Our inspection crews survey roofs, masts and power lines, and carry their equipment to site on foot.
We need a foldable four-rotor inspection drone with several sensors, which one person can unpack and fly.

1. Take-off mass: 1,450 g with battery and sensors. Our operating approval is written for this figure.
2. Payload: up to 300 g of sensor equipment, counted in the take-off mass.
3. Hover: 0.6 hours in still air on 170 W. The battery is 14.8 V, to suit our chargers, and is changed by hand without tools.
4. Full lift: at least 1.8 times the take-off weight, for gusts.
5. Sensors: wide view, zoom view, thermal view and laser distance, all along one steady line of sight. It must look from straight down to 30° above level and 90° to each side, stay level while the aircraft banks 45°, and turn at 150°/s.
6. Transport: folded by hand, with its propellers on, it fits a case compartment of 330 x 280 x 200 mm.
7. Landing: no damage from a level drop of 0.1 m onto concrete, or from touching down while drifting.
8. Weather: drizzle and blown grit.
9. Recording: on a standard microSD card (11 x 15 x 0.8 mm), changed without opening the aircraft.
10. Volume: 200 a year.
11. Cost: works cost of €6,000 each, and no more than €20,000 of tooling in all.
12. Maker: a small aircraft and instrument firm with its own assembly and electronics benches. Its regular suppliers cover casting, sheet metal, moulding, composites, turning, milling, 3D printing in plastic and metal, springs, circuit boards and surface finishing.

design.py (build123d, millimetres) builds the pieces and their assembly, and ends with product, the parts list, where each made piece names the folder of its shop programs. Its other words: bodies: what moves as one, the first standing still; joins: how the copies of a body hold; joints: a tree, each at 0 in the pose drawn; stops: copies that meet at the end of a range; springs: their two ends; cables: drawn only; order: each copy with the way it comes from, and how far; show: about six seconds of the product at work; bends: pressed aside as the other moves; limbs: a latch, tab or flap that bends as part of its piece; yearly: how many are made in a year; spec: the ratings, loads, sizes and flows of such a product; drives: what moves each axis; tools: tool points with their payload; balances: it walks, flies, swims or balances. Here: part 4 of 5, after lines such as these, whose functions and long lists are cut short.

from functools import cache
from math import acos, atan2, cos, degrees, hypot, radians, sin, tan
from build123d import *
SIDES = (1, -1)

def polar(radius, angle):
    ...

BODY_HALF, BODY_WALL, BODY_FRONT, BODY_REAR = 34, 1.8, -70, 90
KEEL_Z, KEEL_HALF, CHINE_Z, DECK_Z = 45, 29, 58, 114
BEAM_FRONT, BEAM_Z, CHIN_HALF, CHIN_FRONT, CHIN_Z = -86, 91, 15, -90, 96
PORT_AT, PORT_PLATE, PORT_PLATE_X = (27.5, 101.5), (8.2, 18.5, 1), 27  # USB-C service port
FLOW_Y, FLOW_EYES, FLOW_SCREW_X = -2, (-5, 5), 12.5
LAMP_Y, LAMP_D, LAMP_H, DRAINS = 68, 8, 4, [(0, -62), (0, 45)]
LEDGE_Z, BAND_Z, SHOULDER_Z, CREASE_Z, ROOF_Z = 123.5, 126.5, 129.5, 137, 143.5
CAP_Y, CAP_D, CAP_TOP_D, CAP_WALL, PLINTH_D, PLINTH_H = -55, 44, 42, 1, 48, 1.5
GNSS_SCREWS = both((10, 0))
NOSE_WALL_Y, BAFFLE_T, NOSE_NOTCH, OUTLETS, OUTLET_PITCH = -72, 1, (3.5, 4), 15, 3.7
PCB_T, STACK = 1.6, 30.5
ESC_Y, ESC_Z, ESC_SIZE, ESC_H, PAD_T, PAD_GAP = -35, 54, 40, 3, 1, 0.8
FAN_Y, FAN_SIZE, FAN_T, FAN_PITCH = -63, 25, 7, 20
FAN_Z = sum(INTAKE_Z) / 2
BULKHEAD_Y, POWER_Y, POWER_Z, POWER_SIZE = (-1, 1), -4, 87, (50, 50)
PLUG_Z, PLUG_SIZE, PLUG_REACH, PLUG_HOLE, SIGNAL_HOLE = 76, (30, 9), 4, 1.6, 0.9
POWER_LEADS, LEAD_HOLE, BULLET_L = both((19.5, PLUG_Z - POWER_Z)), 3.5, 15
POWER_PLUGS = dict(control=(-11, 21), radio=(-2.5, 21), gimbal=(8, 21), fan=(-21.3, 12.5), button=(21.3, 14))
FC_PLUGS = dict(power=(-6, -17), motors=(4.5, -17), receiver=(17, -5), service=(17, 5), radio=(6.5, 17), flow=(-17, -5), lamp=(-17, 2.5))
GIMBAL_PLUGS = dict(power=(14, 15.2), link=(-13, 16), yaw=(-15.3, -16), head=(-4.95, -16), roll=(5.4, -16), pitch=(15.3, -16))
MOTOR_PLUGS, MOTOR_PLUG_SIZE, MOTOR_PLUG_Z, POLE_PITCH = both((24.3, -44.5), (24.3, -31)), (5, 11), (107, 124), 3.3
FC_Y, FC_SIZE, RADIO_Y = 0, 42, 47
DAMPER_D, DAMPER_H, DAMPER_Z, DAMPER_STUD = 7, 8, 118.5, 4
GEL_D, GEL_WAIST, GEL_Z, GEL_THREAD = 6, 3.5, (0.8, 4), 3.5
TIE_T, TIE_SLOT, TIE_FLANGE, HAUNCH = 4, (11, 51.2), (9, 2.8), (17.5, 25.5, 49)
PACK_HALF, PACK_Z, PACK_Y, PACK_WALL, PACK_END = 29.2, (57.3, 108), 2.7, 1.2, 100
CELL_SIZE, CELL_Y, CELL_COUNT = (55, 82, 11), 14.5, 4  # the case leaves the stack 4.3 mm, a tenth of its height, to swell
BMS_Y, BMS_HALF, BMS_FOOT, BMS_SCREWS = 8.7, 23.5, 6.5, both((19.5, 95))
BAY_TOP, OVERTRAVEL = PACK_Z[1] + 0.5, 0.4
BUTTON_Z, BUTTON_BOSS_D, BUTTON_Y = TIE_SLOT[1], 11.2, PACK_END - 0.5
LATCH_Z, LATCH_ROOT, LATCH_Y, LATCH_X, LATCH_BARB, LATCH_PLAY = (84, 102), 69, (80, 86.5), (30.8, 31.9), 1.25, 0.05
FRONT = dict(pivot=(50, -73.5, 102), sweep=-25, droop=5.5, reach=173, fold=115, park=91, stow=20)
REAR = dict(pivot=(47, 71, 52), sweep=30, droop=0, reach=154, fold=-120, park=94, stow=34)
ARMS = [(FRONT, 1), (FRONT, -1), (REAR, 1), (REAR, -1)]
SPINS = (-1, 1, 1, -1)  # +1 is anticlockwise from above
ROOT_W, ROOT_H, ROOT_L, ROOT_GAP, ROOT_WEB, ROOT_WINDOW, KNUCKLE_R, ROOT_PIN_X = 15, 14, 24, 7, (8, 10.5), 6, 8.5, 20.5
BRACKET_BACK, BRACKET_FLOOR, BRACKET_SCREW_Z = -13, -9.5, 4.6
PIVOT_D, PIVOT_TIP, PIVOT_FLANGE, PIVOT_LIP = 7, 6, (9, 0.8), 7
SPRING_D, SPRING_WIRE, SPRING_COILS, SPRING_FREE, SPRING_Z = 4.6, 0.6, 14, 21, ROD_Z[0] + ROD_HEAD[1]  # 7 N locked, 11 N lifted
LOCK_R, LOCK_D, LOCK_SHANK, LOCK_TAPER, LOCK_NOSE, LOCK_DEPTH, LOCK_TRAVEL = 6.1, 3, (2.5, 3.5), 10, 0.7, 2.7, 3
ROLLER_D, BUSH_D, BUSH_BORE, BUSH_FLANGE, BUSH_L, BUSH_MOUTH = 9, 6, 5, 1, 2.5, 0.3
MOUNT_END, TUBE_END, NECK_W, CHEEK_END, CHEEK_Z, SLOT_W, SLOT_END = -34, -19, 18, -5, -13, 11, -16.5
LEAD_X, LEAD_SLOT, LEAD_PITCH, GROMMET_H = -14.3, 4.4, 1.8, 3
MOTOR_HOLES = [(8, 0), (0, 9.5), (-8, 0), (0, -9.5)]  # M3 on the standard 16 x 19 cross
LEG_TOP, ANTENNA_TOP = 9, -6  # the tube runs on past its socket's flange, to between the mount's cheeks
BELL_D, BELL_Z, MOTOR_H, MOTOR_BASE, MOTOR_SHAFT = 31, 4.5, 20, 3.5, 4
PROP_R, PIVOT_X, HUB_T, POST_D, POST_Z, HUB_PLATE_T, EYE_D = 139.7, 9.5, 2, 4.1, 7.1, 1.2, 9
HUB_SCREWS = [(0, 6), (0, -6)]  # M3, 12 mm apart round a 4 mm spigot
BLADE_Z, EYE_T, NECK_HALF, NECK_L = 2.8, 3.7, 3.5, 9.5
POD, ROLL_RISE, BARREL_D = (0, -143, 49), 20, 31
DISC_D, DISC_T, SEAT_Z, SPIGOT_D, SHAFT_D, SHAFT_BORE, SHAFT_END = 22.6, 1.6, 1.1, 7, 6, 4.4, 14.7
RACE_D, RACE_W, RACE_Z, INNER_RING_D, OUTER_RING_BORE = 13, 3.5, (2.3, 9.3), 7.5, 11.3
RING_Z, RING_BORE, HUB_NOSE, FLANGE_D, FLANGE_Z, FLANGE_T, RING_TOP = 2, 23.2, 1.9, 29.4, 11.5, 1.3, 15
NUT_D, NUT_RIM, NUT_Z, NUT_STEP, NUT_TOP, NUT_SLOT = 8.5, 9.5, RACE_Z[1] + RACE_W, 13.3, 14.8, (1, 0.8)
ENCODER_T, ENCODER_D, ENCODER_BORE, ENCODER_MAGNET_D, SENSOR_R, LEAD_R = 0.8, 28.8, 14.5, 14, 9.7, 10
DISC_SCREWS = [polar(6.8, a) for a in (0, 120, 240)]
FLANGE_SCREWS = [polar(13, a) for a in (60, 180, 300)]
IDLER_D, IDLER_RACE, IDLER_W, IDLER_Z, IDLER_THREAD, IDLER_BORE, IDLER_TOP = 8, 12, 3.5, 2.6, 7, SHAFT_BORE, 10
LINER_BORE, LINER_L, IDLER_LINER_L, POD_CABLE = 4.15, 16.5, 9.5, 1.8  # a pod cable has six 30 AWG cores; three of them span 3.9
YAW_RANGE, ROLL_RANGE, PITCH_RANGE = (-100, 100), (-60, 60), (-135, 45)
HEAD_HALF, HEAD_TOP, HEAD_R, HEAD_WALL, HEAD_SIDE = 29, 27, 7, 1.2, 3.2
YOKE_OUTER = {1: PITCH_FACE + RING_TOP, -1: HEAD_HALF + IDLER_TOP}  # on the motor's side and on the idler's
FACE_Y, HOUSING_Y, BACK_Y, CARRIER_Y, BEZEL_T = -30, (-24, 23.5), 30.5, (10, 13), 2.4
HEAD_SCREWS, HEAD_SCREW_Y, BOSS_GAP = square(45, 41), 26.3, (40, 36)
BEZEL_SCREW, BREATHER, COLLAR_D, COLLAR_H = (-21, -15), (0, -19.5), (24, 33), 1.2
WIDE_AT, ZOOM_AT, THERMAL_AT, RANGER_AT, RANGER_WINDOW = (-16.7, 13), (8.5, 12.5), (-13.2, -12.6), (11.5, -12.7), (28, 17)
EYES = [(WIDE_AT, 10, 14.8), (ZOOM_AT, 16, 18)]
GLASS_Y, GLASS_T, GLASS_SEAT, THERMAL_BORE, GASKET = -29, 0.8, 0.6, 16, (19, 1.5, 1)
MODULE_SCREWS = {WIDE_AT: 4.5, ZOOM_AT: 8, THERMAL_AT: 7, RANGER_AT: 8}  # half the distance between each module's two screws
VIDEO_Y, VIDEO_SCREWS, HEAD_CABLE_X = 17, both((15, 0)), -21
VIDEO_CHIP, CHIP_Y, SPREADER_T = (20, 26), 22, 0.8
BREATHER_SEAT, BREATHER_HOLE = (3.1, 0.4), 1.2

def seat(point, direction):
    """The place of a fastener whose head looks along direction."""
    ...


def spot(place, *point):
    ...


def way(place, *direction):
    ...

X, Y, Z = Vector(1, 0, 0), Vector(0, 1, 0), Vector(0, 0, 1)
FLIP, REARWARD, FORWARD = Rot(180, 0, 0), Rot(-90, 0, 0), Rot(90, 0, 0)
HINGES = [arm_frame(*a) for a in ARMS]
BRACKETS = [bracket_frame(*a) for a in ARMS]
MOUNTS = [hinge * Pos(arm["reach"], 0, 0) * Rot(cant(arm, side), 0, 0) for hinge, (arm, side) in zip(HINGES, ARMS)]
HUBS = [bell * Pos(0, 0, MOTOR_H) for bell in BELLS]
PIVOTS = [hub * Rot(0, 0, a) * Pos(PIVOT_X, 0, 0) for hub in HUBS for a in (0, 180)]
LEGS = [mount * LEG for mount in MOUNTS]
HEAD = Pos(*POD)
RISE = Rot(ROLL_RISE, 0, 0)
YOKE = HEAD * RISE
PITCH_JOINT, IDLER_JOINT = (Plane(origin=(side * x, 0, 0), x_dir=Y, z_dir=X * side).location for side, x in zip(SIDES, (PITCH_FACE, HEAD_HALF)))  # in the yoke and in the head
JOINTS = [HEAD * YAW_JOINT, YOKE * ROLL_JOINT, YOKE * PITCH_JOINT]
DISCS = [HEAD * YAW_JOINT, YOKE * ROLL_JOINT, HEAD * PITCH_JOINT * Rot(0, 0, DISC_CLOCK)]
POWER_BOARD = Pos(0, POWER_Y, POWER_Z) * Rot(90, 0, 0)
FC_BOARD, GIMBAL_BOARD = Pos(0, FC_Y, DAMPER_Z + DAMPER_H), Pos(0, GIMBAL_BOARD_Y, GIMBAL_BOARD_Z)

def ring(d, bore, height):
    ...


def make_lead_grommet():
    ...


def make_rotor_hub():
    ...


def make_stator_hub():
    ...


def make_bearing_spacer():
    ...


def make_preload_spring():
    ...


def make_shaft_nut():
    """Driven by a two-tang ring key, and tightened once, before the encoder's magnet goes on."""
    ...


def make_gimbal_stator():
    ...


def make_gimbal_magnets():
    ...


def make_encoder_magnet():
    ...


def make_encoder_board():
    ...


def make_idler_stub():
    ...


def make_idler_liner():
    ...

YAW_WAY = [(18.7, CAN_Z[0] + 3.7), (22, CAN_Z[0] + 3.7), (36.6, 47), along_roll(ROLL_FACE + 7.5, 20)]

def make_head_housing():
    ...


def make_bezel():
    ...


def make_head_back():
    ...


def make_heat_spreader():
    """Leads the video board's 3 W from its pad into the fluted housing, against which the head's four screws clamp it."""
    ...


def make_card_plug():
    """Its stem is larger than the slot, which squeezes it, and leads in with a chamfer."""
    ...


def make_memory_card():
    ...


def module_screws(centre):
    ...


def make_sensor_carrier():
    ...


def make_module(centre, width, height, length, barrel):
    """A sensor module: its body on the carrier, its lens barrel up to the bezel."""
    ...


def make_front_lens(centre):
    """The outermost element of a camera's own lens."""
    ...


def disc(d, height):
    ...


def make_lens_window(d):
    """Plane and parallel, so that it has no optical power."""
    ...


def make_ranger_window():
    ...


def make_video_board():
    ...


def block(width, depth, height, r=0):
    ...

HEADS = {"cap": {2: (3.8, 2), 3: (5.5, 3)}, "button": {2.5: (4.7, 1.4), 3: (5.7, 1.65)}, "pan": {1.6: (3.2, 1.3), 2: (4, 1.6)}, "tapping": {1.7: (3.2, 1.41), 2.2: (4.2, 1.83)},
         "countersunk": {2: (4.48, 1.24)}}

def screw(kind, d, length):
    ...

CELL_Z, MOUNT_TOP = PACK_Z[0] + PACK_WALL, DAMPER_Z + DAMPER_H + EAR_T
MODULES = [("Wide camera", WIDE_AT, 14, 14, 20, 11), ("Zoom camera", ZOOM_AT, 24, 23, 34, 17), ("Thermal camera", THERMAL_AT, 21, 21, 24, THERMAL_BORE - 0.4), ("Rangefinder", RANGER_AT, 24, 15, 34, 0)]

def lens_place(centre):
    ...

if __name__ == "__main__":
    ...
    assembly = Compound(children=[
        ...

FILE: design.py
        HEAD * IDLER_JOINT * Pos(0, 0, IDLER_Z + IDLER_W - IDLER_LINER_L) * make_idler_liner(),  # Idler liner-1
        *[place * make_rotor_hub() for place in DISCS],  # Rotor hub
        *[place * Pos(x, y, DISC_T) * screw("countersunk", 2, 4) for place in DISCS for x, y in DISC_SCREWS],  # Disc screw
        *[place * Pos(0, 0, SEAT_Z) * make_gimbal_magnets() for place in DISCS],  # Gimbal magnets
        *[place * make_stator_hub() for place in JOINTS],  # Stator hub
        *[place * make_gimbal_stator() for place in JOINTS],  # Gimbal stator
        *[place * Pos(0, 0, z) * ring(RACE_D, OUTER_RING_BORE, RACE_W) for place in JOINTS for z in RACE_Z],  # Joint bearing outer ring
        *[place * Pos(0, 0, z) * ring(OUTER_RING_BORE - 0.6, SHAFT_D, RACE_W) for place in JOINTS for z in RACE_Z],  # Joint bearing inner ring
        *[place * Pos(0, 0, RACE_Z[0] + RACE_W) * make_bearing_spacer() for place in JOINTS],  # Bearing spacer
        *[place * Pos(0, 0, RACE_Z[0] + RACE_W) * make_preload_spring() for place in JOINTS],  # Preload spring
        *[place * make_shaft_nut() for place in DISCS],  # Shaft nut
        *[place * Pos(0, 0, NUT_STEP) * make_encoder_magnet() for place in DISCS],  # Encoder magnet
        *[place * Pos(0, 0, FLANGE_Z + FLANGE_T) * make_encoder_board() for place in JOINTS],  # Encoder board
        *[place * Pos(x, y, FLANGE_Z + FLANGE_T + ENCODER_T) * screw("pan", 1.6, 5) for place in JOINTS for x, y in FLANGE_SCREWS],  # Flange screw
        HEAD * IDLER_JOINT * make_idler_stub(),  # Idler stub-1
        YOKE * IDLER_JOINT * Pos(0, 0, IDLER_Z) * ring(IDLER_RACE, 10.3, IDLER_W),  # Idler bearing outer ring-1
        YOKE * IDLER_JOINT * Pos(0, 0, IDLER_Z) * ring(9.7, IDLER_D, IDLER_W),  # Idler bearing inner ring-1

        HEAD * make_head_housing(),  # Head housing-1
        HEAD * make_bezel(),  # Bezel-1
        *[HEAD * seat((side * HEAD_HALF, *BEZEL_SCREW), X * side) * screw("tapping", 1.7, 5) for side in SIDES],  # Bezel screw
        *[HEAD * seat((side * (HEAD_HALF - BREATHER_SEAT[1]), *BREATHER), X * side) * disc(3, 0.3) for side in SIDES],  # Vent membrane
        HEAD * make_head_back(),  # Head back-1
        HEAD * Pos(0, HOUSING_Y[1], 0) * REARWARD * make_heat_spreader(),  # Heat spreader-1
        HEAD * Pos(0, CHIP_Y, 0) * REARWARD * block(*VIDEO_CHIP, HOUSING_Y[1] - CHIP_Y + 0.3),  # Video pad-1
        HEAD * make_memory_card(),  # Memory card-1
        HEAD * make_card_plug(),  # Card plug-1
        *[HEAD * seat((x, HEAD_SCREW_Y, z), Y) * screw("cap", 2, 16) for x, z in HEAD_SCREWS],  # Head screw
        HEAD * make_sensor_carrier(),  # Sensor carrier-1
        HEAD * Pos(HEAD_CABLE_X, CARRIER_Y[1], 0) * Rot(-90, 0, 0) * make_lead_grommet(),  # Lead grommet-5
        HEAD * make_module(*MODULES[0][1:]),  # Wide camera-1
        HEAD * make_module(*MODULES[1][1:]),  # Zoom camera-1
        HEAD * make_module(*MODULES[2][1:]),  # Thermal camera-1
        HEAD * make_module(*MODULES[3][1:]),  # Rangefinder-1
        *[HEAD * seat((x, CARRIER_Y[1], z), Y) * screw("pan", 2, 6) for centre in MODULE_SCREWS for x, z in module_screws(centre)],  # Module screw
        HEAD * make_video_board(),  # Video board-1
        *[HEAD * seat((x, VIDEO_Y + 1.2, z), Y) * screw("pan", 2, 8) for x, z in VIDEO_SCREWS],  # Video screw
        lens_place(WIDE_AT) * make_front_lens(WIDE_AT),  # Wide lens-1
        lens_place(ZOOM_AT) * make_front_lens(ZOOM_AT),  # Zoom lens-1
        lens_place(THERMAL_AT) * make_front_lens(THERMAL_AT),  # Thermal lens-1
        HEAD * seat((THERMAL_AT[0], FACE_Y + BEZEL_T + GASKET[2], THERMAL_AT[1]), -Y) * ring(GASKET[0], THERMAL_BORE - 0.3, GASKET[1]),  # Thermal gasket-1
        HEAD * seat((WIDE_AT[0], GLASS_Y + GLASS_SEAT, WIDE_AT[1]), -Y) * make_lens_window(EYES[0][1]),  # Wide window-1
        HEAD * seat((ZOOM_AT[0], GLASS_Y + GLASS_SEAT, ZOOM_AT[1]), -Y) * make_lens_window(EYES[1][1]),  # Zoom window-1
        HEAD * make_ranger_window(),  # Ranger window-1
    ])


# ---------------------------------------------------------------- product


def xyz(vector):
    return [round(c, 4) for c in vector]


def named(piece, *numbers):
    return [f"{piece}-{k}" for k in numbers]


def share(piece, count, k):
    """The copies of a piece that belong to the k-th arm or joint, each of which has count."""
    return named(piece, *range(count * k + 1, count * (k + 1) + 1))


def made(folder, material, finish, **more):
    return {"folder": folder, "material": material, "finish": finish, **more}


def bought(name, finish, grams=None, **more):
    return {"bought": name, "finish": finish, **({"grams": grams} if grams else {}), **more}


def thread(d, pitch, start, end, male=False):
    return {"male": male, "d": d, "pitch": pitch, "from": list(start), "to": list(end)}


def tapped(d, pitch, points, z0, z1):
    return [thread(d, pitch, (x, y, z0), (x, y, z1)) for x, y in points]


ALLOY, STRONG_ALLOY, LIGHT_ALLOY = "aluminium 6061-T6", "aluminium 7075-T6", "magnesium AZ31B"
SHELL, ANODISED, BLACK, DARK_STEEL = "#2b2c30 paint", "#26272a anodised aluminium", "black plastic", "blackened steel"
MOTOR = "brushless outrunner motor 2508, 12 slots, 14 poles, N42SH magnets, 750 rpm/V, 14.8 V, 18 A"
TORQUE_MOTOR = "frameless gimbal motor 2006, 12 slots, 14 poles, N42SH magnets, epoxy-coated stack, 12 V, 1 A"
JOINT_BEARING, IDLER_BEARING = "686 open ball bearing (ISO 618/6) 6 x 13 x 3.5, greased", "MR128ZZ ball bearing 8 x 12 x 3.5"
WIDE, ZOOM = "wide camera module 48 MP, 1/2 inch, with lens, 3.3 V 0.5 W", "zoom camera module 48 MP with lens, 5 V 1.5 W"
THERMAL = "thermal camera core 640 x 512 with hard-coated 9 mm lens, 5 V 0.7 W"


def module(name, centre, grams):
    return bought(name, BLACK, grams, threads=[thread(2, 0.4, (x, CARRIER_Y[0], z), (x, CARRIER_Y[0] - 4, z)) for x, z in module_screws(centre)])


PIECES = {
    **{name: made(name.lower().replace(" ", "_"), "PA12", SHELL) for name in (
        "Frame", "Top cover", "Antenna cap", "Belly cover", "Grille", "Battery cap", "Bezel", "Head back", "Roll cap", "Left yoke cover", "Right yoke cover")},
    **{name: made(name.lower().replace(" ", "_"), "PA12", BLACK) for name in ("Deck", "Pod plate", "Cable clamp", "Bulkhead", "Battery case", "Cell plate", "Leg socket", "Yaw cap", "Way cover",
                                                                              "Barometer cap")},
    **{name: made(name.lower().replace(" ", "_"), STRONG_ALLOY, ANODISED) for name in (
        "Front left bracket", "Front right bracket", "Rear left bracket", "Rear right bracket",
        "Front left arm root", "Front right arm root", "Rear left arm root", "Rear right arm root", "Propeller hub")},
    **{name: made(name.lower().replace(" ", "_"), ALLOY, ANODISED) for name in (
        "Lock button", "Motor mount", "Hub plate", "Heat sink", "Sensor carrier")},
    **{name: made(name.lower().replace(" ", "_"), LIGHT_ALLOY, SHELL) for name in ("Gimbal mount", "Yaw arm", "Yoke", "Head housing")},
    "Pivot sleeve": made("pivot_sleeve", "stainless steel 303", "stainless steel"),
    "Lock pin": made("lock_pin", "stainless steel 303", "stainless steel"),
    "Lock rod": made("lock_rod", STRONG_ALLOY, "aluminium"),
    "Heat spreader": made("heat_spreader", ALLOY, "aluminium"),
    "Lock spring": made("lock_spring", "stainless steel 304", "stainless steel"),
    "Wire roller": made("wire_roller", "acetal (POM)", BLACK),
    "Wire bush": made("wire_bush", "acetal (POM)", BLACK),
    "Tube bush": made("tube_bush", "acetal (POM)", BLACK),
    "Hinge washer": made("hinge_washer", "acetal (POM)", BLACK),
    "Foot": made("foot", "rubber EPDM", "black rubber"),
    "Clockwise blade": made("clockwise_blade", "PA6-GF30", "#232426 plastic"),
    "Anticlockwise blade": made("anticlockwise_blade", "PA6-GF30", "#232426 plastic"),
    "Rotor hub": made("rotor_hub", STRONG_ALLOY, "aluminium", threads=[thread(SHAFT_D, 0.5, (0, 0, NUT_Z), (0, 0, SHAFT_END), True)]),
    "Stator hub": made("stator_hub", STRONG_ALLOY, ANODISED),
    "Bearing spacer": made("bearing_spacer", "brass C360", "brass"),
    "Shaft nut": made("shaft_nut", "brass C360", "brass", threads=[thread(SHAFT_D, 0.5, (0, 0, NUT_Z), (0, 0, NUT_TOP))]),
    "Idler stub": made("idler_stub", "stainless steel 303", "stainless steel", threads=[thread(IDLER_THREAD, 0.5, (0, 0, -1), (0, 0, -HEAD_SIDE), True)]),
    **{name: made(name.lower().replace(" ", "_"), "FR4", "green plastic") for name in ("Power board", "Flight controller", "Gimbal controller", "Encoder board")},

    "Front arm tube": bought("woven carbon fibre tube 11 x 9, 141.5 long, cross-drilled at both ends", "#3b3c40 plastic", 7, material="carbon fibre"),
    "Rear arm tube": bought("woven carbon fibre tube 11 x 9, 122.5 long, cross-drilled at both ends", "#3b3c40 plastic", 6, material="carbon fibre"),
    "Front leg": bought("glass fibre tube 7 x 5, 76 long", BLACK, 2.7, material="glass fibre"),
    "Rear leg": bought("glass fibre tube 7 x 5, 42 long", BLACK, 1.5, material="glass fibre"),
    "Lead grommet": bought("oval EPDM grommet for a 4.4 x 8 slot", "black rubber", 0.05, material="rubber EPDM"),
    "Yaw grommet": bought("flared EPDM grommet for a 7 mm hole", "black rubber", 0.04, material="rubber EPDM"),
    "Shaft liner": bought("polyimide tube 4.35 x 4.15, 16.5 long", "#b8741a plastic", 0.03, material="polyimide"),
    "Idler liner": bought("polyimide tube 4.35 x 4.15, 9.5 long", "#b8741a plastic", 0.02, material="polyimide"),
    "Motor stator": bought(MOTOR, "#3a3b3e anodised aluminium", 17, threads=tapped(3, 0.5, MOTOR_HOLES, 0, MOTOR_BASE)),
    "Motor winding": bought(MOTOR, "copper", 10),
    "Motor bearing": bought(MOTOR, "steel", 1),
    "Motor bell": bought(MOTOR, ANODISED, 10, threads=tapped(3, 0.5, HUB_SCREWS, MOTOR_H, MOTOR_H - 3)),
    "Motor magnets": bought(MOTOR, "nickel", 9),
    "Gimbal stator": bought(TORQUE_MOTOR, "copper", 6.1),
    "Gimbal magnets": bought(TORQUE_MOTOR, "nickel", 4.8),
    "Joint bearing outer ring": bought(JOINT_BEARING, "steel", 1),
    "Joint bearing inner ring": bought(JOINT_BEARING, "steel", 0.9),
    "Preload spring": bought("stacked wave spring 12.8 x 11.3, free height 5.5, 4 N/mm", "stainless steel", 0.1),
    "Idler bearing outer ring": bought(IDLER_BEARING, "steel", 0.6),
    "Idler bearing inner ring": bought(IDLER_BEARING, "steel", 0.4),
    "Encoder magnet": bought("encoder ring magnet 14 x 8.5 x 1.5, N35, eight poles round its rim", "nickel", 1.1),
    "Damper": bought("silicone vibration damper 7 x 8, 40 Shore A, 7 N/mm, M3 male and female", "#3d6fb4 rubber", 0.9,
                     threads=[thread(3, 0.5, (0, 0, 0), (0, 0, -DAMPER_STUD), True), thread(3, 0.5, (0, 0, DAMPER_H), (0, 0, 3))]),
    "Gel mount": bought("silicone gel vibration mount 6 x 8, 0.15 N/mm, M3 male and female", "#b9c4cc rubber", 0.7,
                        threads=[thread(3, 0.5, (0, 0, 0), (0, 0, -DAMPER_STUD), True), thread(3, 0.5, (0, 0, DAMPER_H), (0, 0, DAMPER_H - GEL_THREAD))]),
    "Left static hose": bought("silicone hose 2 x 1, 43 long", "grey rubber", 0.12, material="silicone rubber"),
    "Right static hose": bought("silicone hose 2 x 1, 37 long", "grey rubber", 0.1, material="silicone rubber"),
    "Fan screen": bought("water-repellent filter screen for a 25 mm fan, polyester, 0.12 mm mesh", "#c8c8c8 plastic", 0.1),
    "Cap gasket": bought("adhesive closed-cell EPDM foam ring 44 x 40.4 x 1", "grey foam", 0.05, material="foam"),
    "Swell foam": bought("adhesive soft foam pad 12 x 50 x 5, faced with slip film", "grey foam", 0.15, material="foam"),
    "Memory card": bought("microSD card 11 x 15 x 0.8", BLACK, 0.25),
    "Fan": bought("splash-proof fan 25 x 25 x 7, 5 V 0.5 W", BLACK, 5),
    "Motor controller": bought("four-channel brushless motor controller, conformally coated, 14.8 V, 4 x 30 A, with current limit set to 18 A a channel", "#1d3d2a plastic", 14),
    "Thermal pad": bought("self-adhesive thermal pad 23 x 34 x 1", "#8fa3b8 rubber", 2, material="silicone rubber"),
    "Radio": bought("video and data link 2.4 and 5.8 GHz, 12 V 6 W, with heat sink", "aluminium", 28),
    "Link antenna": bought("sleeve dipole antenna 2.4 and 5.8 GHz", "brass", 1.5),
    "Satellite receiver": bought("satellite receiver with compass and helix antenna, 5 V 0.5 W", "#c9b27a plastic", 16, threads=tapped(2, 0.4, GNSS_SCREWS, 0, 4.5)),
    "Flow sensor": bought("optical flow and time-of-flight sensor, conformally coated, 5 V 0.3 W", "#1d3d2a plastic", 3),
    "Flow window": bought("glass window 8 x 1", "clear", 0.1, material="glass"),
    "Service port": bought("USB-C panel socket with flange", DARK_STEEL, 1.3),
    "Power button": bought("sealed momentary push button switch 8 mm, 24 V 0.5 A", BLACK, 2),
    "Status lamp": bought("sealed addressable RGB signal lamp 8 mm, 5 V 0.3 W", "#e8e8e8 plastic", 0.6),
    "Battery plug": bought("blade battery connector, 3 + 3 power blades and 3 signal contacts, 100 A, board side", BLACK, 5.5),
    "Supply plug": bought("insulated bullet connector pair 4 mm, 90 A", "#c0281e plastic", 1.7),
    "Motor plug": bought("keyed three-pole connector pair with removable crimp contacts, 20 A", "#d9a514 plastic", 1.6),
    "Battery board": bought("smart battery management board 4S 100 A with protection, thermistor, SMBus gauge, pre-charged output switch and blade socket", "#1d3d2a plastic", 16,
                            threads=[thread(2, 0.4, (x, BMS_FOOT, z), (x, BMS_Y + PCB_T, z)) for x, z in BMS_SCREWS]),
    "Cell": bought("lithium polymer pouch cell 3.7 V 7000 mAh, 15 C peak, 11 x 55 x 82", "aluminium", 104),
    "Cell foam": bought("adhesive foam pad 11 x 42 x 2.5", "grey foam", 0.15, material="foam"),
    "Bay foam": bought("adhesive microcellular foam pad 8 x 20 x 2.5", "grey foam", 0.1, material="foam"),
    "Wide camera": module(WIDE, WIDE_AT, 6.8), "Wide lens": bought(WIDE, "#15171c glass", 0.2, material="glass"),
    "Zoom camera": module(ZOOM, ZOOM_AT, 23.3), "Zoom lens": bought(ZOOM, "#15171c glass", 0.7, material="glass"),
    "Thermal camera": module(THERMAL, THERMAL_AT, 20.4), "Thermal lens": bought(THERMAL, "#c8d07a glass", 0.6, material="glass"),
    "Rangefinder": module("laser rangefinder module 1200 m, 5 V 0.8 W", RANGER_AT, 12),
    "Video board": bought("video encoder board with inertial sensor and microSD recorder, 12 V 3 W", "#1d3d2a plastic", 11.5),
    "Video pad": bought("self-adhesive thermal pad 20 x 26 x 1.8", "#8fa3b8 rubber", 2.2, material="silicone rubber"),
    "Card plug": bought("silicone dust plug for a microSD slot", "black rubber", 0.1, material="silicone rubber"),
    "Vent membrane": bought("adhesive vent membrane 3 x 0.3", BLACK, 0.01),
    "Thermal gasket": bought("adhesive foam ring 19 x 15.7 x 1.5", "grey foam", 0.03, material="foam"),
    "Wide window": bought("flat anti-reflection glass window 10 x 0.8", "#15171c glass", 0.16, material="glass"),
    "Zoom window": bought("flat anti-reflection glass window 16 x 0.8", "#15171c glass", 0.4, material="glass"),
    "Ranger window": bought("infrared filter glass 28 x 17 x 1", "#d9d8de plastic", 1.2, material="glass"),
    "Hinge insert": {"bought": "INSERT M2.5x4"}, "Long hinge insert": {"bought": "INSERT M2.5x6"},
    "Cover insert": {"bought": "INSERT M2x3"}, "Pod insert": {"bought": "INSERT M2x3"}, "Stack insert": {"bought": "INSERT M3x4"},
    "Stop pin": bought("ISO2338 3x20", DARK_STEEL), "Cross pin": bought("ISO2338 2x14", DARK_STEEL),
    "Blade washer": bought("NYLON M4", BLACK), "Wave washer": bought("light wave spring washer 9 x 4.3 x 0.15, free height 1, 30 N/mm", DARK_STEEL, 0.06),
    # Every machine screw, the shaft nuts and the idler stub go in with medium thread locker, which is no join of its own here
    **{name: bought(standard, DARK_STEEL) for name, standard in {
        "Grille screw": "TAPPING 2.2x9.5", "Fan screw": "TAPPING 2.2x13", "Board screw": "TAPPING 2.2x6.5", "Body screw": "TAPPING 2.2x6.5",
        "Battery screw": "TAPPING 2.2x6.5", "Bezel screw": "TAPPING 1.7x5", "Port screw": "TAPPING 1.7x5", "Long bracket screw": "ISO7380 M2.5x10",
        "Stack screw": "ISO7380 M3x10", "Damper screw": "ISO7380 M3x6", "Controller screw": "ISO7380 M3x4", "Motor screw": "ISO7380 M3x6", "Bracket screw": "ISO7380 M2.5x8", "Blade screw": "ISO7380 M2.5x6",
        "Cover screw": "ISO4762 M2x8", "Long cover screw": "ISO4762 M2x12", "Head screw": "ISO4762 M2x16", "Leg screw": "ISO4762 M2x16", "Hub screw": "ISO4762 M3x5",
        "Button screw": "ISO10642 M2x8", "Disc screw": "ISO10642 M2x4", "Receiver screw": "ISO7045 M2x5", "Module screw": "ISO7045 M2x6", "Video screw": "ISO7045 M2x8",
        "Flange screw": "ISO7045 M1.6x5", "Yoke screw": "ISO7045 M1.6x4", "Roll cap screw": "ISO7045 M1.6x4", "Limit screw": "ISO4026 M2x8",
        "Pod screw": "ISO7045 M2x5", "Clamp screw": "ISO7380 M3x8", "Battery board screw": "ISO10642 M2x8"}.items()},
}
PIECES["Head housing"]["threads"] = [thread(IDLER_THREAD, 0.5, (-HEAD_HALF, 0, 0), (HEAD_SIDE - HEAD_HALF, 0, 0))]

CORNERS = ["front left", "front right", "rear left", "rear right"]
BRACKET_NAMES = [f"{corner.capitalize()} bracket-1" for corner in CORNERS]
ROOTS = [f"{corner.capitalize()} arm root-1" for corner in CORNERS]
TUBES = named("Front arm tube", 1, 2) + named("Rear arm tube", 1, 2)
LEG_TUBES = named("Front leg", 1, 2) + named("Rear leg", 1, 2)
BLADES = named("Clockwise blade", 1, 2) + named("Anticlockwise blade", 1, 2, 3, 4) + named("Clockwise blade", 3, 4)
WINDOWS = ["Wide window-1", "Zoom window-1", "Ranger window-1"]
SENSORS = [f"{m[0]}-1" for m in MODULES] + ["Wide lens-1", "Zoom lens-1", "Thermal lens-1"]
CELLS, HOSES = share("Cell", CELL_COUNT, 0), ["Left static hose-1", "Right static hose-1"]


def each(k, *pieces):
    return [f"{piece}-{k + 1}" for piece in pieces]


def stator_side(k):
    return each(k, "Stator hub", "Gimbal stator", "Preload spring", "Encoder board", "Limit screw") + share("Joint bearing outer ring", 2, k) + share("Flange screw", 3, k)


def rotor_side(k):
    return each(k, "Rotor hub", "Gimbal magnets", "Bearing spacer", "Shaft nut", "Encoder magnet") + share("Joint bearing inner ring", 2, k) + share("Disc screw", 3, k)


BODIES = {
    "fuselage": ["Frame-1"],
    "battery": ["Battery case-1", "Battery board-1", "Battery cap-1", "Cell plate-1", *share("Cell foam", 4, 0), *named("Swell foam", 1, 2), *CELLS,
                *named("Battery board screw", 1, 2), *share("Battery screw", 4, 0)],
    "yaw arm": ["Yaw arm-1", "Yaw cap-1", "Way cover-1", "Roll cap-1", "Roll cap screw-1", "Shaft liner-1", "Yaw grommet-1", *rotor_side(0), *stator_side(1)],
    "yoke": ["Yoke-1", "Left yoke cover-1", "Right yoke cover-1", "Idler bearing outer ring-1", "Shaft liner-2", *named("Yoke screw", 1, 2), *rotor_side(1), *stator_side(2)],
    "head": ["Head housing-1", "Bezel-1", "Head back-1", "Sensor carrier-1", "Lead grommet-5", "Video board-1", "Idler stub-1", "Idler bearing inner ring-1", "Idler liner-1", *SENSORS, *WINDOWS, *rotor_side(2),
             "Heat spreader-1", "Video pad-1", "Memory card-1", "Card plug-1", "Thermal gasket-1", *named("Vent membrane", 1, 2),
             *named("Bezel screw", 1, 2), *share("Head screw", 4, 0), *share("Module screw", 8, 0), *named("Video screw", 1, 2)],
}
# Glue is retaining compound for bearing rings, stators and magnets, epoxy for tubes and cross pins, silicone for caps, windows, grommets and sockets, and tape for cells and pads
JOINS = [
    *[[name, "Frame-1", "press"] for name in share("Hinge insert", 8, 0) + share("Long hinge insert", 8, 0) + share("Cover insert", 4, 0) + share("Stack insert", 4, 0)],
    *[[name, "Deck-1", "press"] for name in named("Cover insert", *range(5, 11)) + share("Stack insert", 4, 2) + share("Pod insert", 4, 0)],
    *[[name, "Pod plate-1", "press"] for name in share("Stack insert", 4, 1)],
    ["Status lamp-1", "Frame-1", "glue"], ["Power button-1", "Frame-1", "glue"], ["Thermal pad-1", "Heat sink-1", "glue"],
    *[[name, "Power board-1", "solder"] for name in ["Battery plug-1", *named("Supply plug", 1, 2)]],
    *[[name, "Bulkhead-1", "glue"] for name in named("Bay foam", 1, 2)],
    *[[name, "Deck-1", "glue"] for name in named("Bay foam", 3, 4) + share("Motor plug", 4, 0)],
    *[[name, "Belly cover-1", "glue"] for name in named("Flow window", 1, 2)],
    ["Barometer cap-1", "Flight controller-1", "glue"], ["Cap gasket-1", "Top cover-1", "glue"],
    *[[name, "Barometer cap-1", "glue"] for name in HOSES], *[[name, "Frame-1", "press"] for name in HOSES],
    *[[a, b, "glue"] for a, b in zip(CELLS[1:], CELLS)], ["Battery board-1", "Cell plate-1", "glue"],
    *[[cell, name, "glue"] for cell in CELLS for name in named("Cell foam", 1, 2)], *[[name, CELLS[-1], "glue"] for name in named("Swell foam", 1, 2)],
    *[[name, plate, "glue"] for k, plate in enumerate(("Cell plate-1", "Battery cap-1")) for name in share("Cell foam", 2, k)],
    *[[name, "Head housing-1", "glue"] for name in named("Vent membrane", 1, 2)],
    ["Video pad-1", "Video board-1", "glue"], ["Thermal gasket-1", "Thermal camera-1", "glue"], ["Card plug-1", "Head back-1", "press"],
    *[[name, "Bezel-1", "glue"] for name in WINDOWS],
    *[[name, "Yaw arm-1", "glue"] for name in ("Yaw cap-1", "Way cover-1", "Yaw grommet-1")],
    *[[*each(k, "Shaft liner", "Rotor hub"), "glue"] for k in range(2)], ["Idler liner-1", "Idler stub-1", "glue"],
    ["Idler bearing outer ring-1", "Yoke-1", "glue"], ["Lead grommet-5", "Sensor carrier-1", "glue"],
]
for k in range(3):
    JOINS += [[*each(k, *pair), "glue"] for pair in (("Gimbal stator", "Stator hub"), ("Gimbal magnets", "Rotor hub"), ("Encoder magnet", "Shaft nut"))]
    JOINS += [[name, f"Stator hub-{k + 1}", "glue"] for name in share("Joint bearing outer ring", 2, k)]

# Rotor: 8.5 N and 0.12 N m at 7500 rpm, which is 2.1 times the weight; hover takes 4 N and 0.06 N m at 5200 rpm, 170 W in all, for 29 minutes with a fifth of the charge kept.
# Gimbal: 19.5 x 6 stators, driven directly. The head's weight asks 0.001 N m of the pitch motor, and yoke and head 0.007 N m of the roll motor.
GIMBAL_AXES = [("yaw", "fuselage", "yaw arm", Z, YAW_RANGE, 180), ("roll", "yaw arm", "yoke", way(RISE, 0, 1, 0), ROLL_RANGE, 180), ("pitch", "yoke", "head", -X, PITCH_RANGE, 300)]
AXES = [{"name": name, "type": "hinge", "on": on, "moves": moves, "at": list(POD), "axis": xyz(axis), "range": list(limits)} for name, on, moves, axis, limits, _ in GIMBAL_AXES]

DRIVES = [{"joint": axis[0], "by": each(k, "Gimbal stator", "Gimbal magnets"), "rated": 0.022, "peak": 0.05, "speed": axis[5], "brake": False} for k, axis in enumerate(GIMBAL_AXES)]
BLADE_SWING = int(180 - degrees(atan2(HUB_SCREWS[0][1], PIVOT_X)) - (90 - degrees(acos((NECK_HALF + HEADS["cap"][3][0] / 2) / hypot(PIVOT_X, HUB_SCREWS[0][1])))))
STOPS = [{"joint": axis[0], "at": limit, "between": [f"Limit screw-{k + 1}", link]} for k, (axis, link) in enumerate(zip(GIMBAL_AXES, ("Yaw arm-1", "Yoke-1", "Head housing-1")))
         for limit in axis[4]]
SPRINGS, STOWED = [], []
for k, ((arm, side), corner) in enumerate(zip(ARMS, CORNERS)):
    fold = side * (1 if arm["fold"] > 0 else -1)
    STOWED.append({f"{corner} rotor": SPINS[k] * (fold * arm["stow"] - side * (arm["park"] - 90)), f"{corner} blade 1": 85 - 9 * fold, f"{corner} blade 2": -85 - 9 * fold})
for k, ((arm, side), corner, hinge, mount) in enumerate(zip(ARMS, CORNERS, HINGES, MOUNTS)):
    up, shaft, fold = way(hinge, 0, 0, 1), way(mount, 0, 0, 1), side * (1 if arm["fold"] > 0 else -1)
    BODIES[f"{corner} lock"] = each(k, "Lock rod", "Lock button", "Button screw") + share("Lock pin", 2, k)
    BODIES[f"{corner} arm"] = [ROOTS[k], TUBES[k], LEG_TUBES[k], *named("Tube bush", k + 1, k + 5), *named("Cross pin", k + 1, k + 5),
                               *each(k, "Hinge washer", "Wire roller", "Motor mount", "Lead grommet", "Leg socket", "Leg screw", "Foot", "Motor stator", "Motor winding"),
                               *share("Motor bearing", 2, k), *share("Motor screw", 4, k), *(each(k, "Link antenna") if arm is FRONT else [])]
    BODIES[f"{corner} rotor"] = each(k, "Motor bell", "Motor magnets", "Propeller hub", "Hub plate") + [
        name for piece in ("Hub screw", "Blade washer", "Wave washer", "Blade screw") for name in share(piece, 2, k)]
    JOINS += [[f"Stop pin-{k + 1}", BRACKET_NAMES[k], "press"], [f"Foot-{k + 1}", LEG_TUBES[k], "press"], [f"Pivot sleeve-{k + 1}", BRACKET_NAMES[k], "press"],
              [f"Hinge washer-{k + 1}", ROOTS[k], "press"], *[[name, f"Lock button-{k + 1}", "press"] for name in share("Lock pin", 2, k)], [f"Cross pin-{k + 5}", ROOTS[k], "glue"],
              [*each(k, "Cross pin", "Motor mount"), "glue"], [*each(k, "Lead grommet", "Motor mount"), "glue"], [TUBES[k], ROOTS[k], "glue"], [TUBES[k], f"Motor mount-{k + 1}", "glue"], [LEG_TUBES[k], f"Leg socket-{k + 1}", "glue"]]
    first = {f"{corner} lock": LOCK_TRAVEL, **STOWED[k]}
    if arm is FRONT:  # the rear arm folds first
        JOINS += [[f"Link antenna-{k + 1}", LEG_TUBES[k], "glue"], [f"Wire bush-{k + 1}", BRACKET_NAMES[k], "press"]]
        first |= {f"{CORNERS[k + 2]} lock": LOCK_TRAVEL, **STOWED[k + 2], f"{CORNERS[k + 2]} fold": abs(REAR["fold"])}
    AXES += [
        {"name": f"{corner} lock", "type": "slide", "on": "fuselage", "moves": f"{corner} lock", "at": xyz(hinge.position), "axis": xyz(up), "range": [0, LOCK_TRAVEL]},
        {"name": f"{corner} fold", "type": "hinge", "on": "fuselage", "moves": f"{corner} arm", "at": xyz(hinge.position), "axis": xyz(up * fold), "range": [0, abs(arm["fold"])],
         "after": first, "holds_by": [f"Lock pin-{2 * k + 1}", ROOTS[k]], "lifted": True},
        {"name": f"{corner} rotor", "type": "hinge", "on": f"{corner} arm", "moves": f"{corner} rotor", "at": xyz(HUBS[k].position), "axis": xyz(shaft * SPINS[k])}]
    DRIVES += [{"joint": f"{corner} rotor", "by": each(k, "Motor stator", "Motor bell"), "rated": 0.12, "peak": 0.2, "speed": 45000, "brake": False}]
    STOPS += [{"joint": f"{corner} lock", "at": 0, "between": [f"Lock pin-{2 * k + 1}", ROOTS[k]]},
              {"joint": f"{corner} lock", "at": LOCK_TRAVEL, "between": each(k, "Lock rod", "Pivot sleeve")},
              {"joint": f"{corner} fold", "at": 0, "between": [ROOTS[k], f"Stop pin-{k + 1}"]},
              {"joint": f"{corner} fold", "at": abs(arm["fold"]), "between": [ROOTS[k], BRACKET_NAMES[k]]}]
    SPRINGS += [{"copy": f"Lock spring-{k + 1}", "from": [f"{corner} lock", xyz(spot(hinge, 0, 0, SPRING_Z))], "to": ["fuselage", xyz(spot(hinge, 0, 0, PIVOT_LIP))]}]
    for b in (0, 1):
        name, blade = f"{corner} blade {b + 1}", BLADES[2 * k + b]
        BODIES[name] = [blade]
        AXES += [{"name": name, "type": "hinge", "on": f"{corner} rotor", "moves": name, "at": xyz(PIVOTS[2 * k + b].position), "axis": xyz(shaft),
                  "range": [-BLADE_SWING, BLADE_SWING], "holds_by": [f"Wave washer-{2 * k + b + 1}", blade]}]
        STOPS += [{"joint": name, "at": turn * BLADE_SWING, "between": [blade, f"Hub screw-{2 * k + 1 + (b == (turn > 0))}"]} for turn in SIDES]

LATCH_PRESS = 4.3  # degrees
LATCHES = [{"name": f"{name} latch", "of": "Battery case-1", "at": [side * sum(LATCH_X) / 2, LATCH_ROOT + 1, sum(LATCH_Z) / 2], "axis": [0, 0, side], "range": [0, LATCH_PRESS],
            "box": [[min(side * 29.6, side * 35), LATCH_ROOT + 1, LATCH_Z[0] - 1], [max(side * 29.6, side * 35), PACK_END, LATCH_Z[1] + 1]]} for name, side in zip(("left", "right"), SIDES)]
# The pack's socket and latches lie off its centre, so it goes home one way up only
AXES += [{"name": "battery", "type": "slide", "on": "fuselage", "moves": "battery", "at": [0, BODY_REAR, sum(PACK_Z) / 2], "axis": [0, 1, 0], "range": [-OVERTRAVEL, BODY_REAR],
          "comes_out": True, "after": {latch["name"]: LATCH_PRESS for latch in LATCHES}, "holds_by": ["Battery case-1", "Frame-1"]}]
STOPS += [{"joint": "battery", "at": -OVERTRAVEL, "between": ["Battery cap-1", "Frame-1"]}]


def put(names, direction=Z, travel=30):
    return {"put": [names] if isinstance(names, str) else names, "from": xyz(direction), "travel": travel}


def group(name, first, *steps):
    return {"group": name, "steps": [{"put": [first] if isinstance(first, str) else first}, *steps]}


def from_both_sides(names, travel=15):
    return [put(names[0::2], X, travel), put(names[1::2], -X, travel)]


def joint_steps(k):
    """A gimbal joint goes together from its stator's side."""
    out, number = way(JOINTS[k], 0, 0, 1), k + 1
    lower, upper = zip(share("Joint bearing outer ring", 2, k), share("Joint bearing inner ring", 2, k))
    return [put(f"Rotor hub-{number}", out), put(share("Disc screw", 3, k), out), put(f"Gimbal magnets-{number}", out), put(f"Limit screw-{number}", out),
            group(f"stator {number}", f"Stator hub-{number}", put(f"Gimbal stator-{number}", -out, 12), put(list(lower), out, 12)), put(f"@stator {number}", out),
            put(f"Bearing spacer-{number}", out), put(f"Preload spring-{number}", out), put(list(upper), out),
            put(f"Shaft nut-{number}", out), put(f"Encoder magnet-{number}", out), put(f"Encoder board-{number}", out), put(share("Flange screw", 3, k), out),
            *([put(f"Shaft liner-{number}", out)] if k < 2 else [])]


def arm_steps(k):
    along, up = way(HINGES[k], 1, 0, 0), way(HINGES[k], 0, 0, 1)
    across, shaft, leg, number = way(MOUNTS[k], 0, 1, 0), way(MOUNTS[k], 0, 0, 1), way(LEGS[k], 0, 0, 1), k + 1
    motor = each(k, "Motor stator", "Motor winding", "Motor bell", "Motor magnets") + share("Motor bearing", 2, k)
    antenna = [put(f"Link antenna-{number}", -leg, 80)] if k < 2 else []
    past_stop = way(HINGES[k], *polar(1, 20 * ARMS[k][1] * (1 if ARMS[k][0]["fold"] > 0 else -1)), 0)
    return [group(f"arm {number}", f"Motor mount-{number}", put(f"Tube bush-{number + 4}", -along, 20), put(TUBES[k], -along, 20), put(f"Cross pin-{number}", across, 20),
                  put(f"Tube bush-{number}", -along, 20), put(ROOTS[k], -along, 20), put(f"Cross pin-{number + 4}", across, 20), put(f"Hinge washer-{number}", -up, 10),
                  put(f"Wire roller-{number}", -along, 15), put(f"Lead grommet-{number}", shaft, 10),
                  put(motor, shaft), put(share("Motor screw", 4, k), -shaft), put(f"Leg socket-{number}", -shaft, 20),
                  put(f"Leg screw-{number}", across, 20), put(LEG_TUBES[k], -leg, 20), *antenna, put(f"Foot-{number}", -leg, 15)),
            put(f"@arm {number}", past_stop), put(f"Pivot sleeve-{number}", -up),
            group(f"button {number}", f"Lock button-{number}", put(share("Lock pin", 2, k), -up, 10)), put(f"@button {number}", up, 10),
            put(f"Lock spring-{number}", -up, 20), put(f"Lock rod-{number}", -up), put(f"Button screw-{number}", up, 12)]


def propeller_steps(k):
    up = way(MOUNTS[k], 0, 0, 1)
    return [put(f"Propeller hub-{k + 1}", up, 12), put(share("Hub screw", 2, k), up, 12), put(share("Blade washer", 2, k), up, 12), put(BLADES[2 * k:2 * k + 2], up, 12),
            put(share("Wave washer", 2, k), up, 12), put(f"Hub plate-{k + 1}", up, 12), put(share("Blade screw", 2, k), up, 12)]


ORDER = [{"put": ["Frame-1"]}, put(share("Cover insert", 4, 0), Z, 10), put(share("Stack insert", 4, 0), Z, 70)]
for k, ((arm, side), place) in enumerate(zip(ARMS, BRACKETS)):
    out = way(place, side, 0, 0)
    bush = [put(f"Wire bush-{k + 1}", -out, 10)] if arm is FRONT else []
    ORDER += [put(share("Hinge insert", 2, k) + share("Long hinge insert", 2, k), out, 10),
              group(f"bracket {k + 1}", BRACKET_NAMES[k], put(f"Stop pin-{k + 1}", way(place, 0, 0, 1), 25), *bush), put(f"@bracket {k + 1}", out, 10),
              put(share("Bracket screw", 2, k) + share("Long bracket screw", 2, k), out)]
# Leads are soldered to the motor controller and the encoder boards on the bench. Motor and pod cables are threaded with bare crimped contacts,
# which then click into their plugs' housings; the pod's cable ways are covered only after that.
ORDER += [
    put("Service port-1", -Y, 10), put(named("Port screw", 1, 2), -Y, 10), put("Power button-1", Y, 15), put("Status lamp-1", -Z, 10),
    put("Motor controller-1", Z, 70), put("Thermal pad-1", Z, 70), put("Heat sink-1", Z, 70), put(share("Stack screw", 4, 0), Z, 70),
    group("intake", "Grille-1", put("Fan screen-1", Y, 10), put("Fan-1", Y, 10), put(share("Fan screw", 4, 0), Y, 15)), put("@intake", -Y, 40), *from_both_sides(named("Grille screw", 1, 2)),
    group("power", "Power board-1", put("Battery plug-1", Y, 10), put(named("Supply plug", 1, 2), -Y, 10), put("Bulkhead-1", Y, 15), put(named("Bay foam", 1, 2), Y, 5),
          put(share("Board screw", 4, 0), -Y, 10)), put("@power", Z, 70),
    *from_both_sides(share("Body screw", 4, 0)),
    group("belly", "Belly cover-1", put(named("Flow window", 1, 2), -Z, 5), put("Flow sensor-1", Z, 10), put(named("Board screw", 9, 10), Z, 10)), put("@belly", -Z, 15),
    put(share("Body screw", 4, 3), -Z, 15),
    *[step for k in range(4) for step in arm_steps(k)],
    group("deck", "Deck-1", put(named("Cover insert", *range(5, 11)), Z, 15), put(share("Stack insert", 4, 2), Z, 15), put(share("Pod insert", 4, 0), -Z, 10), put(named("Bay foam", 3, 4), -Z, 5),
          put(share("Gel mount", 4, 0), Z, 15), put("Radio-1"), put(named("Board screw", 11, 12, 13, 14), Z, 20), put("Flight controller-1"), put(share("Controller screw", 4, 0), Z, 15)),
    put("@deck"), put(share("Body screw", 4, 2), Z, 20), *from_both_sides(share("Body screw", 4, 1)), put(share("Motor plug", 4, 0), Z, 15),
    group("barometer", "Barometer cap-1", *from_both_sides(HOSES, 5)), put("@barometer", Z, 15),
    put("Gimbal controller-1"), put(share("Board screw", 4, 1), Z, 15),
    group("sensors", "Sensor carrier-1", put("Lead grommet-5", Y, 10), put(SENSORS, -Y, 10), put("Thermal gasket-1", -Y, 10), put(share("Module screw", 8, 0), Y, 10),
          put("Video board-1", Y, 10), put(named("Video screw", 1, 2), Y, 12), put("Video pad-1", Y, 5)),
    group("face", "Bezel-1", put(WINDOWS, -Y, 5)),
    # The head's cable is plugged to the video board and led out through the idler's hole before the head is closed. Its free end is threaded through the idler bearing and drawn in
    # as the head slides into the yoke, lying in the collar's notch; stub and liner then go on over it.
    group("head", "Head housing-1", put("@sensors", -Y, 60), put("Heat spreader-1", Y, 15), put("Head back-1", Y, 15), put(share("Head screw", 4, 0), Y, 20),
          put("Memory card-1", Y, 20), put("Card plug-1", Y, 5), put("@face", -Y, 20), *from_both_sides(named("Bezel screw", 1, 2), 10), *from_both_sides(named("Vent membrane", 1, 2), 5)),
    group("yoke", "Yoke-1", put(["Idler bearing outer ring-1", "Idler bearing inner ring-1"], -X, 15), put("@head", way(RISE, 0, -1, 0), 60), put("Idler stub-1", -X, 20),
          put("Idler liner-1", -X, 20), *joint_steps(2)),
    group("mount", "Pod plate-1", put(share("Stack insert", 4, 1), Z, 15), put(share("Damper", 4, 0), Z, 15), put("Gimbal mount-1"), put(named("Damper screw", 1, 2), Z, 15)),
    group("pod", "Yaw arm-1", put("Yaw grommet-1", -Z, 10), put("@yoke", way(RISE, 0, -1, 0), 90), *joint_steps(1), put("@mount", Z, 20), *joint_steps(0),
          *from_both_sides(["Left yoke cover-1", "Right yoke cover-1"], 35), *from_both_sides(named("Yoke screw", 1, 2), 10),
          put("Roll cap-1", way(RISE, 0, 1, 0), 10), put("Roll cap screw-1", way(RISE, 0, 1, 0), 10), put("Way cover-1", -X, 10), put("Yaw cap-1", -Z, 5),
          put("Cable clamp-1", Z, 10), put(named("Clamp screw", 1, 2), Z, 15)),
    put("@pod", -Z, 30), put(share("Pod screw", 4, 0), -Z, 10),
    group("cover", "Top cover-1", put("Satellite receiver-1", Z, 10), put(named("Receiver screw", 1, 2), -Z, 35), put("Cap gasket-1", Z, 35),
          put("Antenna cap-1", Z, 35), put(named("Body screw", 17, 18, 19), -Z, 35)),
    put("@cover", Z, 40), put(share("Long cover screw", 4, 0) + share("Cover screw", 6, 0), Z, 35),
    *[step for k in range(4) for step in propeller_steps(k)],
    # Cells, plate and board are joined on the bench, where the tabs are soldered on the board's open front; this core then slides into the case as one
    group("cells", CELLS[0], *[put(name, Z, 10) for name in CELLS[1:]], put(named("Swell foam", 1, 2), Z, 10)),
    group("core", "Cell plate-1", put(named("Cell foam", 1, 2), Y, 5), put("@cells", Y, 15), put("Battery board-1", -Y, 15)),
    group("cap", "Battery cap-1", put(named("Cell foam", 3, 4), -Y, 10)),
    group("battery", "Battery case-1", put("@core", Y, 100), put(named("Battery board screw", 1, 2), -Y, 12), put("@cap", Y, 15), put(share("Battery screw", 4, 0), Y, 10)),
    put("@battery", Y, 100),
]


def cable(d, colour, *corners):
    """Corners are (body, position), each rounded to three diameters. Where the cable passes to another body, the bend begins on the one and ends on the other."""
    bodies, places = [body for body, _ in corners], [Vector(p) for _, p in corners]
    ways = [(b - a).normalized() for a, b in zip(places, places[1:])]
    through = [(bodies[0], places[0], ways[0])]
    for before, body, place, inward, outward in zip(bodies, bodies[1:], places[1:], ways, ways[1:]):
        half = radians(inward.get_angle(outward)) / 2
        start, end = place - inward * 3 * d * tan(half), place + outward * 3 * d * tan(half)
        middle = place + (outward - inward) * 1.5 * d * tan(half / 2) / cos(half)
        bend = [(before, start, inward), *[(body, middle, (inward + outward).normalized())] * (before == body and half > 0.5), (body, end, outward)]
        through += [point for point in bend[:1] if (point[1] - through[-1][1]).length > 0.3] + bend[1:]
    through += [(bodies[-1], places[-1], ways[-1])]
    return {"d": d, "finish": f"{colour} rubber", "through": [[body, xyz(p), xyz(w)] for body, p, w in through]}


def on(body, *points, place=Location()):
    return [(body, spot(place, *p)) for p in points]


def fixed(*points):
    return on("fuselage", *points)


BUNDLE = {-1: (0.5, 0.95), 0: (-1, 0), 1: (0.5, -0.95), "aerial": (1.85, 0)}  # each wire's place in a bush, outward and upward
ON_ROLLER = {-1: 2.3, 0: -0.6, 1: -2.3, "aerial": 0.85}  # and its height on the roller, where the four lie side by side
WRAP_R = ROLLER_D / 2 + 1.05


def through_arm(k, wire):
    """From inside the frame, round the hinge's roller and down the tube to the motor mount."""
    (arm, side), body = ARMS[k], f"{CORNERS[k]} arm"
    inside, lean = side * (1 if arm["fold"] > 0 else -1), 1 if arm is FRONT else -1
    (out, up), opening = BUNDLE[wire], abs(arm["sweep"])
    entry, leave = (BRACKET_FLOOR - 0.8, out), (ROOT_WEB[0] + 0.7, out)
    # The two tangents to the roller, as angles from the arm, and the corner in which they meet
    first = 180 + opening - degrees(atan2(out, -entry[0]) + acos(WRAP_R / hypot(*entry)))
    last = degrees(atan2(out, leave[0]) + acos(WRAP_R / hypot(*leave)))
    u, v = polar(WRAP_R / cos(radians(first - last) / 2), (first + last) / 2)
    return (on("fuselage", (side * entry[0], lean * out, up), place=BRACKETS[k]) + on(body, (u, inside * v, ON_ROLLER[wire]), (leave[0], inside * out, up), place=HINGES[k])
            + on(body, (TUBE_END - 3, inside * out, up), place=MOUNTS[k]))


def in_frame(k, wire, x):
    """The corner at which a wire lines up with its hinge's hole, x behind the bracket."""
    arm, side = ARMS[k]
    out, up = BUNDLE[wire]
    return on("fuselage", (side * (BRACKET_BACK - x), out if arm is FRONT else -out, up), place=BRACKETS[k])


# Supply and signals
#   Battery 14.8 V: 11 A in hover; at most 4 x 18 A for the rotors, which the motor controller limits, and 4.5 A for the converters: 77 A of the pack's 100.
#   The pack reports its current, charge, cell voltages and heat to the flight controller over SMBus. In flight it only warns of a low or hot cell; it opens on a short circuit.
#   The power button wakes the pack, which pre-charges the capacitors and then closes its switch; held down, it switches the pack off. The blades mate dead.
#   Blade connector -> power board (surge diode) -> bullet plugs, the pin on plus and the socket on minus -> 12 AWG pair -> motor controller -> motor plug -> three 20 AWG leads to each rotor.
#   12 V, 5 A, behind a fuse of its own: gimbal controller, for the yaw, roll and pitch motors (1 A peak each) and the video board with its sensors (0.55 A); two 2 A contacts a pole.
#     The head's 30 AWG pair has a 1 A fuse of its own on the gimbal controller.
#   12 V, 3 A, behind a second fuse: the radio alone, 0.5 A.
#   5 V, 2 A, behind the second fuse: flight controller, and through it satellite receiver (serial) with compass (I2C), flow sensor, status lamp and service port; fan 0.1 A.
#     This rail and the service port each feed the flight controller through a Schottky diode, so neither feeds back into the other.
#   3.3 V, gimbal controller: three encoders, on the same cables as their motors. The rotor motors sound the arming and warning tones.
ESC_TOP, LOOP_Z, LOOP_X = ESC_Z + PCB_T, MOTOR_PLUG_Z[1] + 5.6, 13.5
CABLES = []
for k, (arm, side) in enumerate(ARMS):
    x, middle = MOTOR_PLUGS[k]
    for n in (-1, 0, 1):
        y = middle + POLE_PITCH * n
        CABLES.append(cable(1.7, "black", *fixed((side * 21.3, y, ESC_TOP), (side * 21.3, y, 60), (x, y, 68), (x, y, MOTOR_PLUG_Z[0]))))
        # Each lead lies in a loose bow inside the frame, which takes up the 10 mm that folding frees
        start = fixed((x, y, MOTOR_PLUG_Z[1]), (x, y, LOOP_Z), (side * LOOP_X, y, LOOP_Z))
        if arm is FRONT:
            start += fixed((side * LOOP_X, y, 100 + 2 * n), (side * (10 - 1.8 * n), -58, 96 - 2 * n), (side * (11.5 - 1.8 * n), -66, 103 - 1.8 * n)) + in_frame(k, n, 25 + 1.8 * n)
        else:
            lane, slot_x = side * (24.8 + LEAD_PITCH * n), side * (TIE_SLOT[0] + LEAD_PITCH * n)
            start += fixed((side * LOOP_X, y, 98 - 2 * n), (side * 28, -17 + 2 * n, 84 - 2 * n), (side * 28, -17 + 2 * n, 57), (lane, -9, 48), (lane, 14, 48), (slot_x, 46, TIE_SLOT[1]),
                           (slot_x, 80 - LEAD_PITCH * n, TIE_SLOT[1]), (side * 21, 79.5 - LEAD_PITCH * n, 52 - n)) + in_frame(k, n, 6)
        turn = side * (1 if arm["fold"] > 0 else -1)
        CABLES.append(cable(1.7, "black", *start, *through_arm(k, n),
                            *on(f"{CORNERS[k]} arm", (LEAD_X - 0.3, turn * LEAD_PITCH * n, 0.3), (LEAD_X + 0.6, turn * LEAD_PITCH * n, 8.4), (-11.6, turn * LEAD_PITCH * n, 11.8), place=MOUNTS[k])))
    if arm is FRONT:
        CABLES.append(cable(1.1, "grey", *fixed((side * 18, RADIO_Y - 19, 120), (side * 18, 24, 120), (side * 23, 16, 121), (side * 22, -21, 121), (side * 17.5, -25, 119), (side * 17.5, -54, 119),
                                                (side * 17, -61, 103)), *in_frame(k, "aerial", 20), *through_arm(k, "aerial"),
                            *on(f"{CORNERS[k]} arm", (-14, 0, 0), place=MOUNTS[k]), *on(f"{CORNERS[k]} arm", (0, 0, LEG_TOP + 4), (0, 0, ANTENNA_TOP), place=LEGS[k])))
PAD_Z = FLANGE_Z + FLANGE_T + ENCODER_T


def plugged(board, at, rise):
    """Where a cable leaves its plug, and the corner over it."""
    return fixed(*[spot(board, *at, PCB_T + z) for z in (0, rise)])


def from_power(name, rise=13):
    return plugged(POWER_BOARD, POWER_PLUGS[name], rise)


def from_controller(name, rise=10):
    return plugged(FC_BOARD, FC_PLUGS[name], rise)


def from_gimbal(name, rise=12):
    return plugged(GIMBAL_BOARD, GIMBAL_PLUGS[name], rise)


FLOOR_Z = KEEL_Z + 3.2  # thin cables pass under the bulkhead at this height
CABLES += [
    *[cable(3.6, colour, *fixed((x, POWER_Y - PCB_T - BULLET_L, PLUG_Z), (x, -25, PLUG_Z), (x * 1.1, -37.7, PLUG_Z), (x * 1.1, -37.7, ESC_TOP)))
      for (x, _), colour in zip(POWER_LEADS, ("red", "black"))],
    cable(2, "white", *from_controller("motors"), *fixed((2.7, -33, 138), (2.7, -33, 95), (2.7, -15.3, 72), (2.7, ESC_Y + ESC_SIZE / 2 - 0.3, ESC_TOP))),
    cable(2, "red", *from_power("control", 24), *fixed((-6, -30, 138)), *from_controller("power")[::-1]),
    cable(2.4, "red", *from_power("gimbal", 16), *fixed((7, -50, 108), (1.3, -62, 117), (1.3, NOSE_WALL_Y - 3.7, 117), (1.3, NOSE_WALL_Y - 3.7, 137.1)), *from_gimbal("power", 16)[::-1]),
    cable(2, "red", *from_power("radio", 12), *fixed((-2.5, -17.6, 121), (-2.5, RADIO_Y - 19, 121))),
    cable(1.4, "red", *from_power("fan", 10), *fixed((-12, -22, 85), (-12, -48, FAN_Z), (-12, FAN_Y + FAN_T, FAN_Z))),
    cable(1.4, "white", *from_power("button", 10), *fixed((25, -13, 92), (25, -13, 62), (6, -13, FLOOR_Z), (5, 10, FLOOR_Z), (1, 46, BUTTON_Z), (1, 76, BUTTON_Z), (0, 82, BUTTON_Z),
                                                          (0, BUTTON_Y - 11, BUTTON_Z))),
    cable(1.6, "white", *from_controller("radio", 9), *fixed((15, 22.5, 137), (15, 22.5, 121.5), (15, RADIO_Y - 19, 121.5))),
    cable(2, "white", *from_controller("receiver"), *fixed((9, -22, 135), (0, CAP_Y + 9, 135), (0, CAP_Y + 9, ROOF_Z))),
    cable(1.4, "white", *from_controller("flow", 9), *fixed((-25, -11, 137), (-26, -11.5, 110), (-22, -12.5, 54), (-2, FLOW_Y - 6, 53), (-2, FLOW_Y - 6, KEEL_Z + 0.5 + PCB_T))),
    cable(1.2, "white", *from_controller("lamp", 9), *fixed((-24.5, 0, 137), (-26, -8.5, 120), (-27, -10, 62), (-6, -13, FLOOR_Z), (-5, 10, FLOOR_Z), (-1, 46, BUTTON_Z), (-1, 62, BUTTON_Z),
                                                            (-1, LAMP_Y - 2, KEEL_Z + LAMP_H))),
    cable(1.6, "grey", *from_controller("service", 9), *fixed((25, -3, 137), (24, -14, 124), (19.5, -24, 123), (19.5, -52, 123), (7.5, -60, 104), (8, -75, 100), (20, -73, 99), (PORT_AT[0], -74, 99.5),
                                                              (PORT_AT[0], BEAM_FRONT - PORT_PLATE[2] + 7.5, 99.5))),
    cable(2, "blue", *fixed((-8, RADIO_Y - 19, 120), (-8, -40, 120), (-1.3, -60, 117), (-1.3, NOSE_WALL_Y - 3.7, 117), (-1.3, NOSE_WALL_Y - 3.7, 137.1)), *from_gimbal("link", 16)[::-1]),
]
POD_BUNDLE = dict(roll=(0, 1.04), pitch=(0.9, -0.52), head=(-0.9, -0.52))  # each cable's place in the yaw shaft


def under_clamp(plug, lane):
    """From the gimbal controller to the far side of the cable clamp."""
    x, z = lane * POD_CABLE, MOUNT_TOP + POD_CABLE / 2 - 0.1
    return from_gimbal(plug, 10.5) + fixed((x, POD[1] + 20.5, z), (x, POD[1] + 10, z))


def down_the_yaw_arm(plug, lane):
    """In an arch that leaves it free to twist, through the yaw shaft, and along the arm's channel to the roll barrel."""
    u, v = POD_BUNDLE[plug]
    return (under_clamp(plug, lane) + fixed((u, POD[1] + v, MOUNT_TOP + 5.5 - v))
            + on("yaw arm", (u, v, YAW_WAY[0][1] - 0.7 + v), *[(u, y, z + v) for y, z in YAW_WAY[1:3]], place=HEAD))


def through_roll_shaft(side):
    return (on("yaw arm", (20.3, side * 0.9, 8.3), (12.5, side * 0.9, RING_TOP + 3.7), (-0.6, side * 0.9, RING_TOP + 4.1), place=JOINTS[1])
            + on("yoke", (0, 52, 0.9 * side), (-0.45 * side, 41.5, 0.55 * side), place=YOKE))


def down_the_yoke(side):
    outer = YOKE_OUTER[side]
    return on("yoke", (side * 16, 43.1, 0), (side * (outer - 2.3), 43.1, 0), place=YOKE)
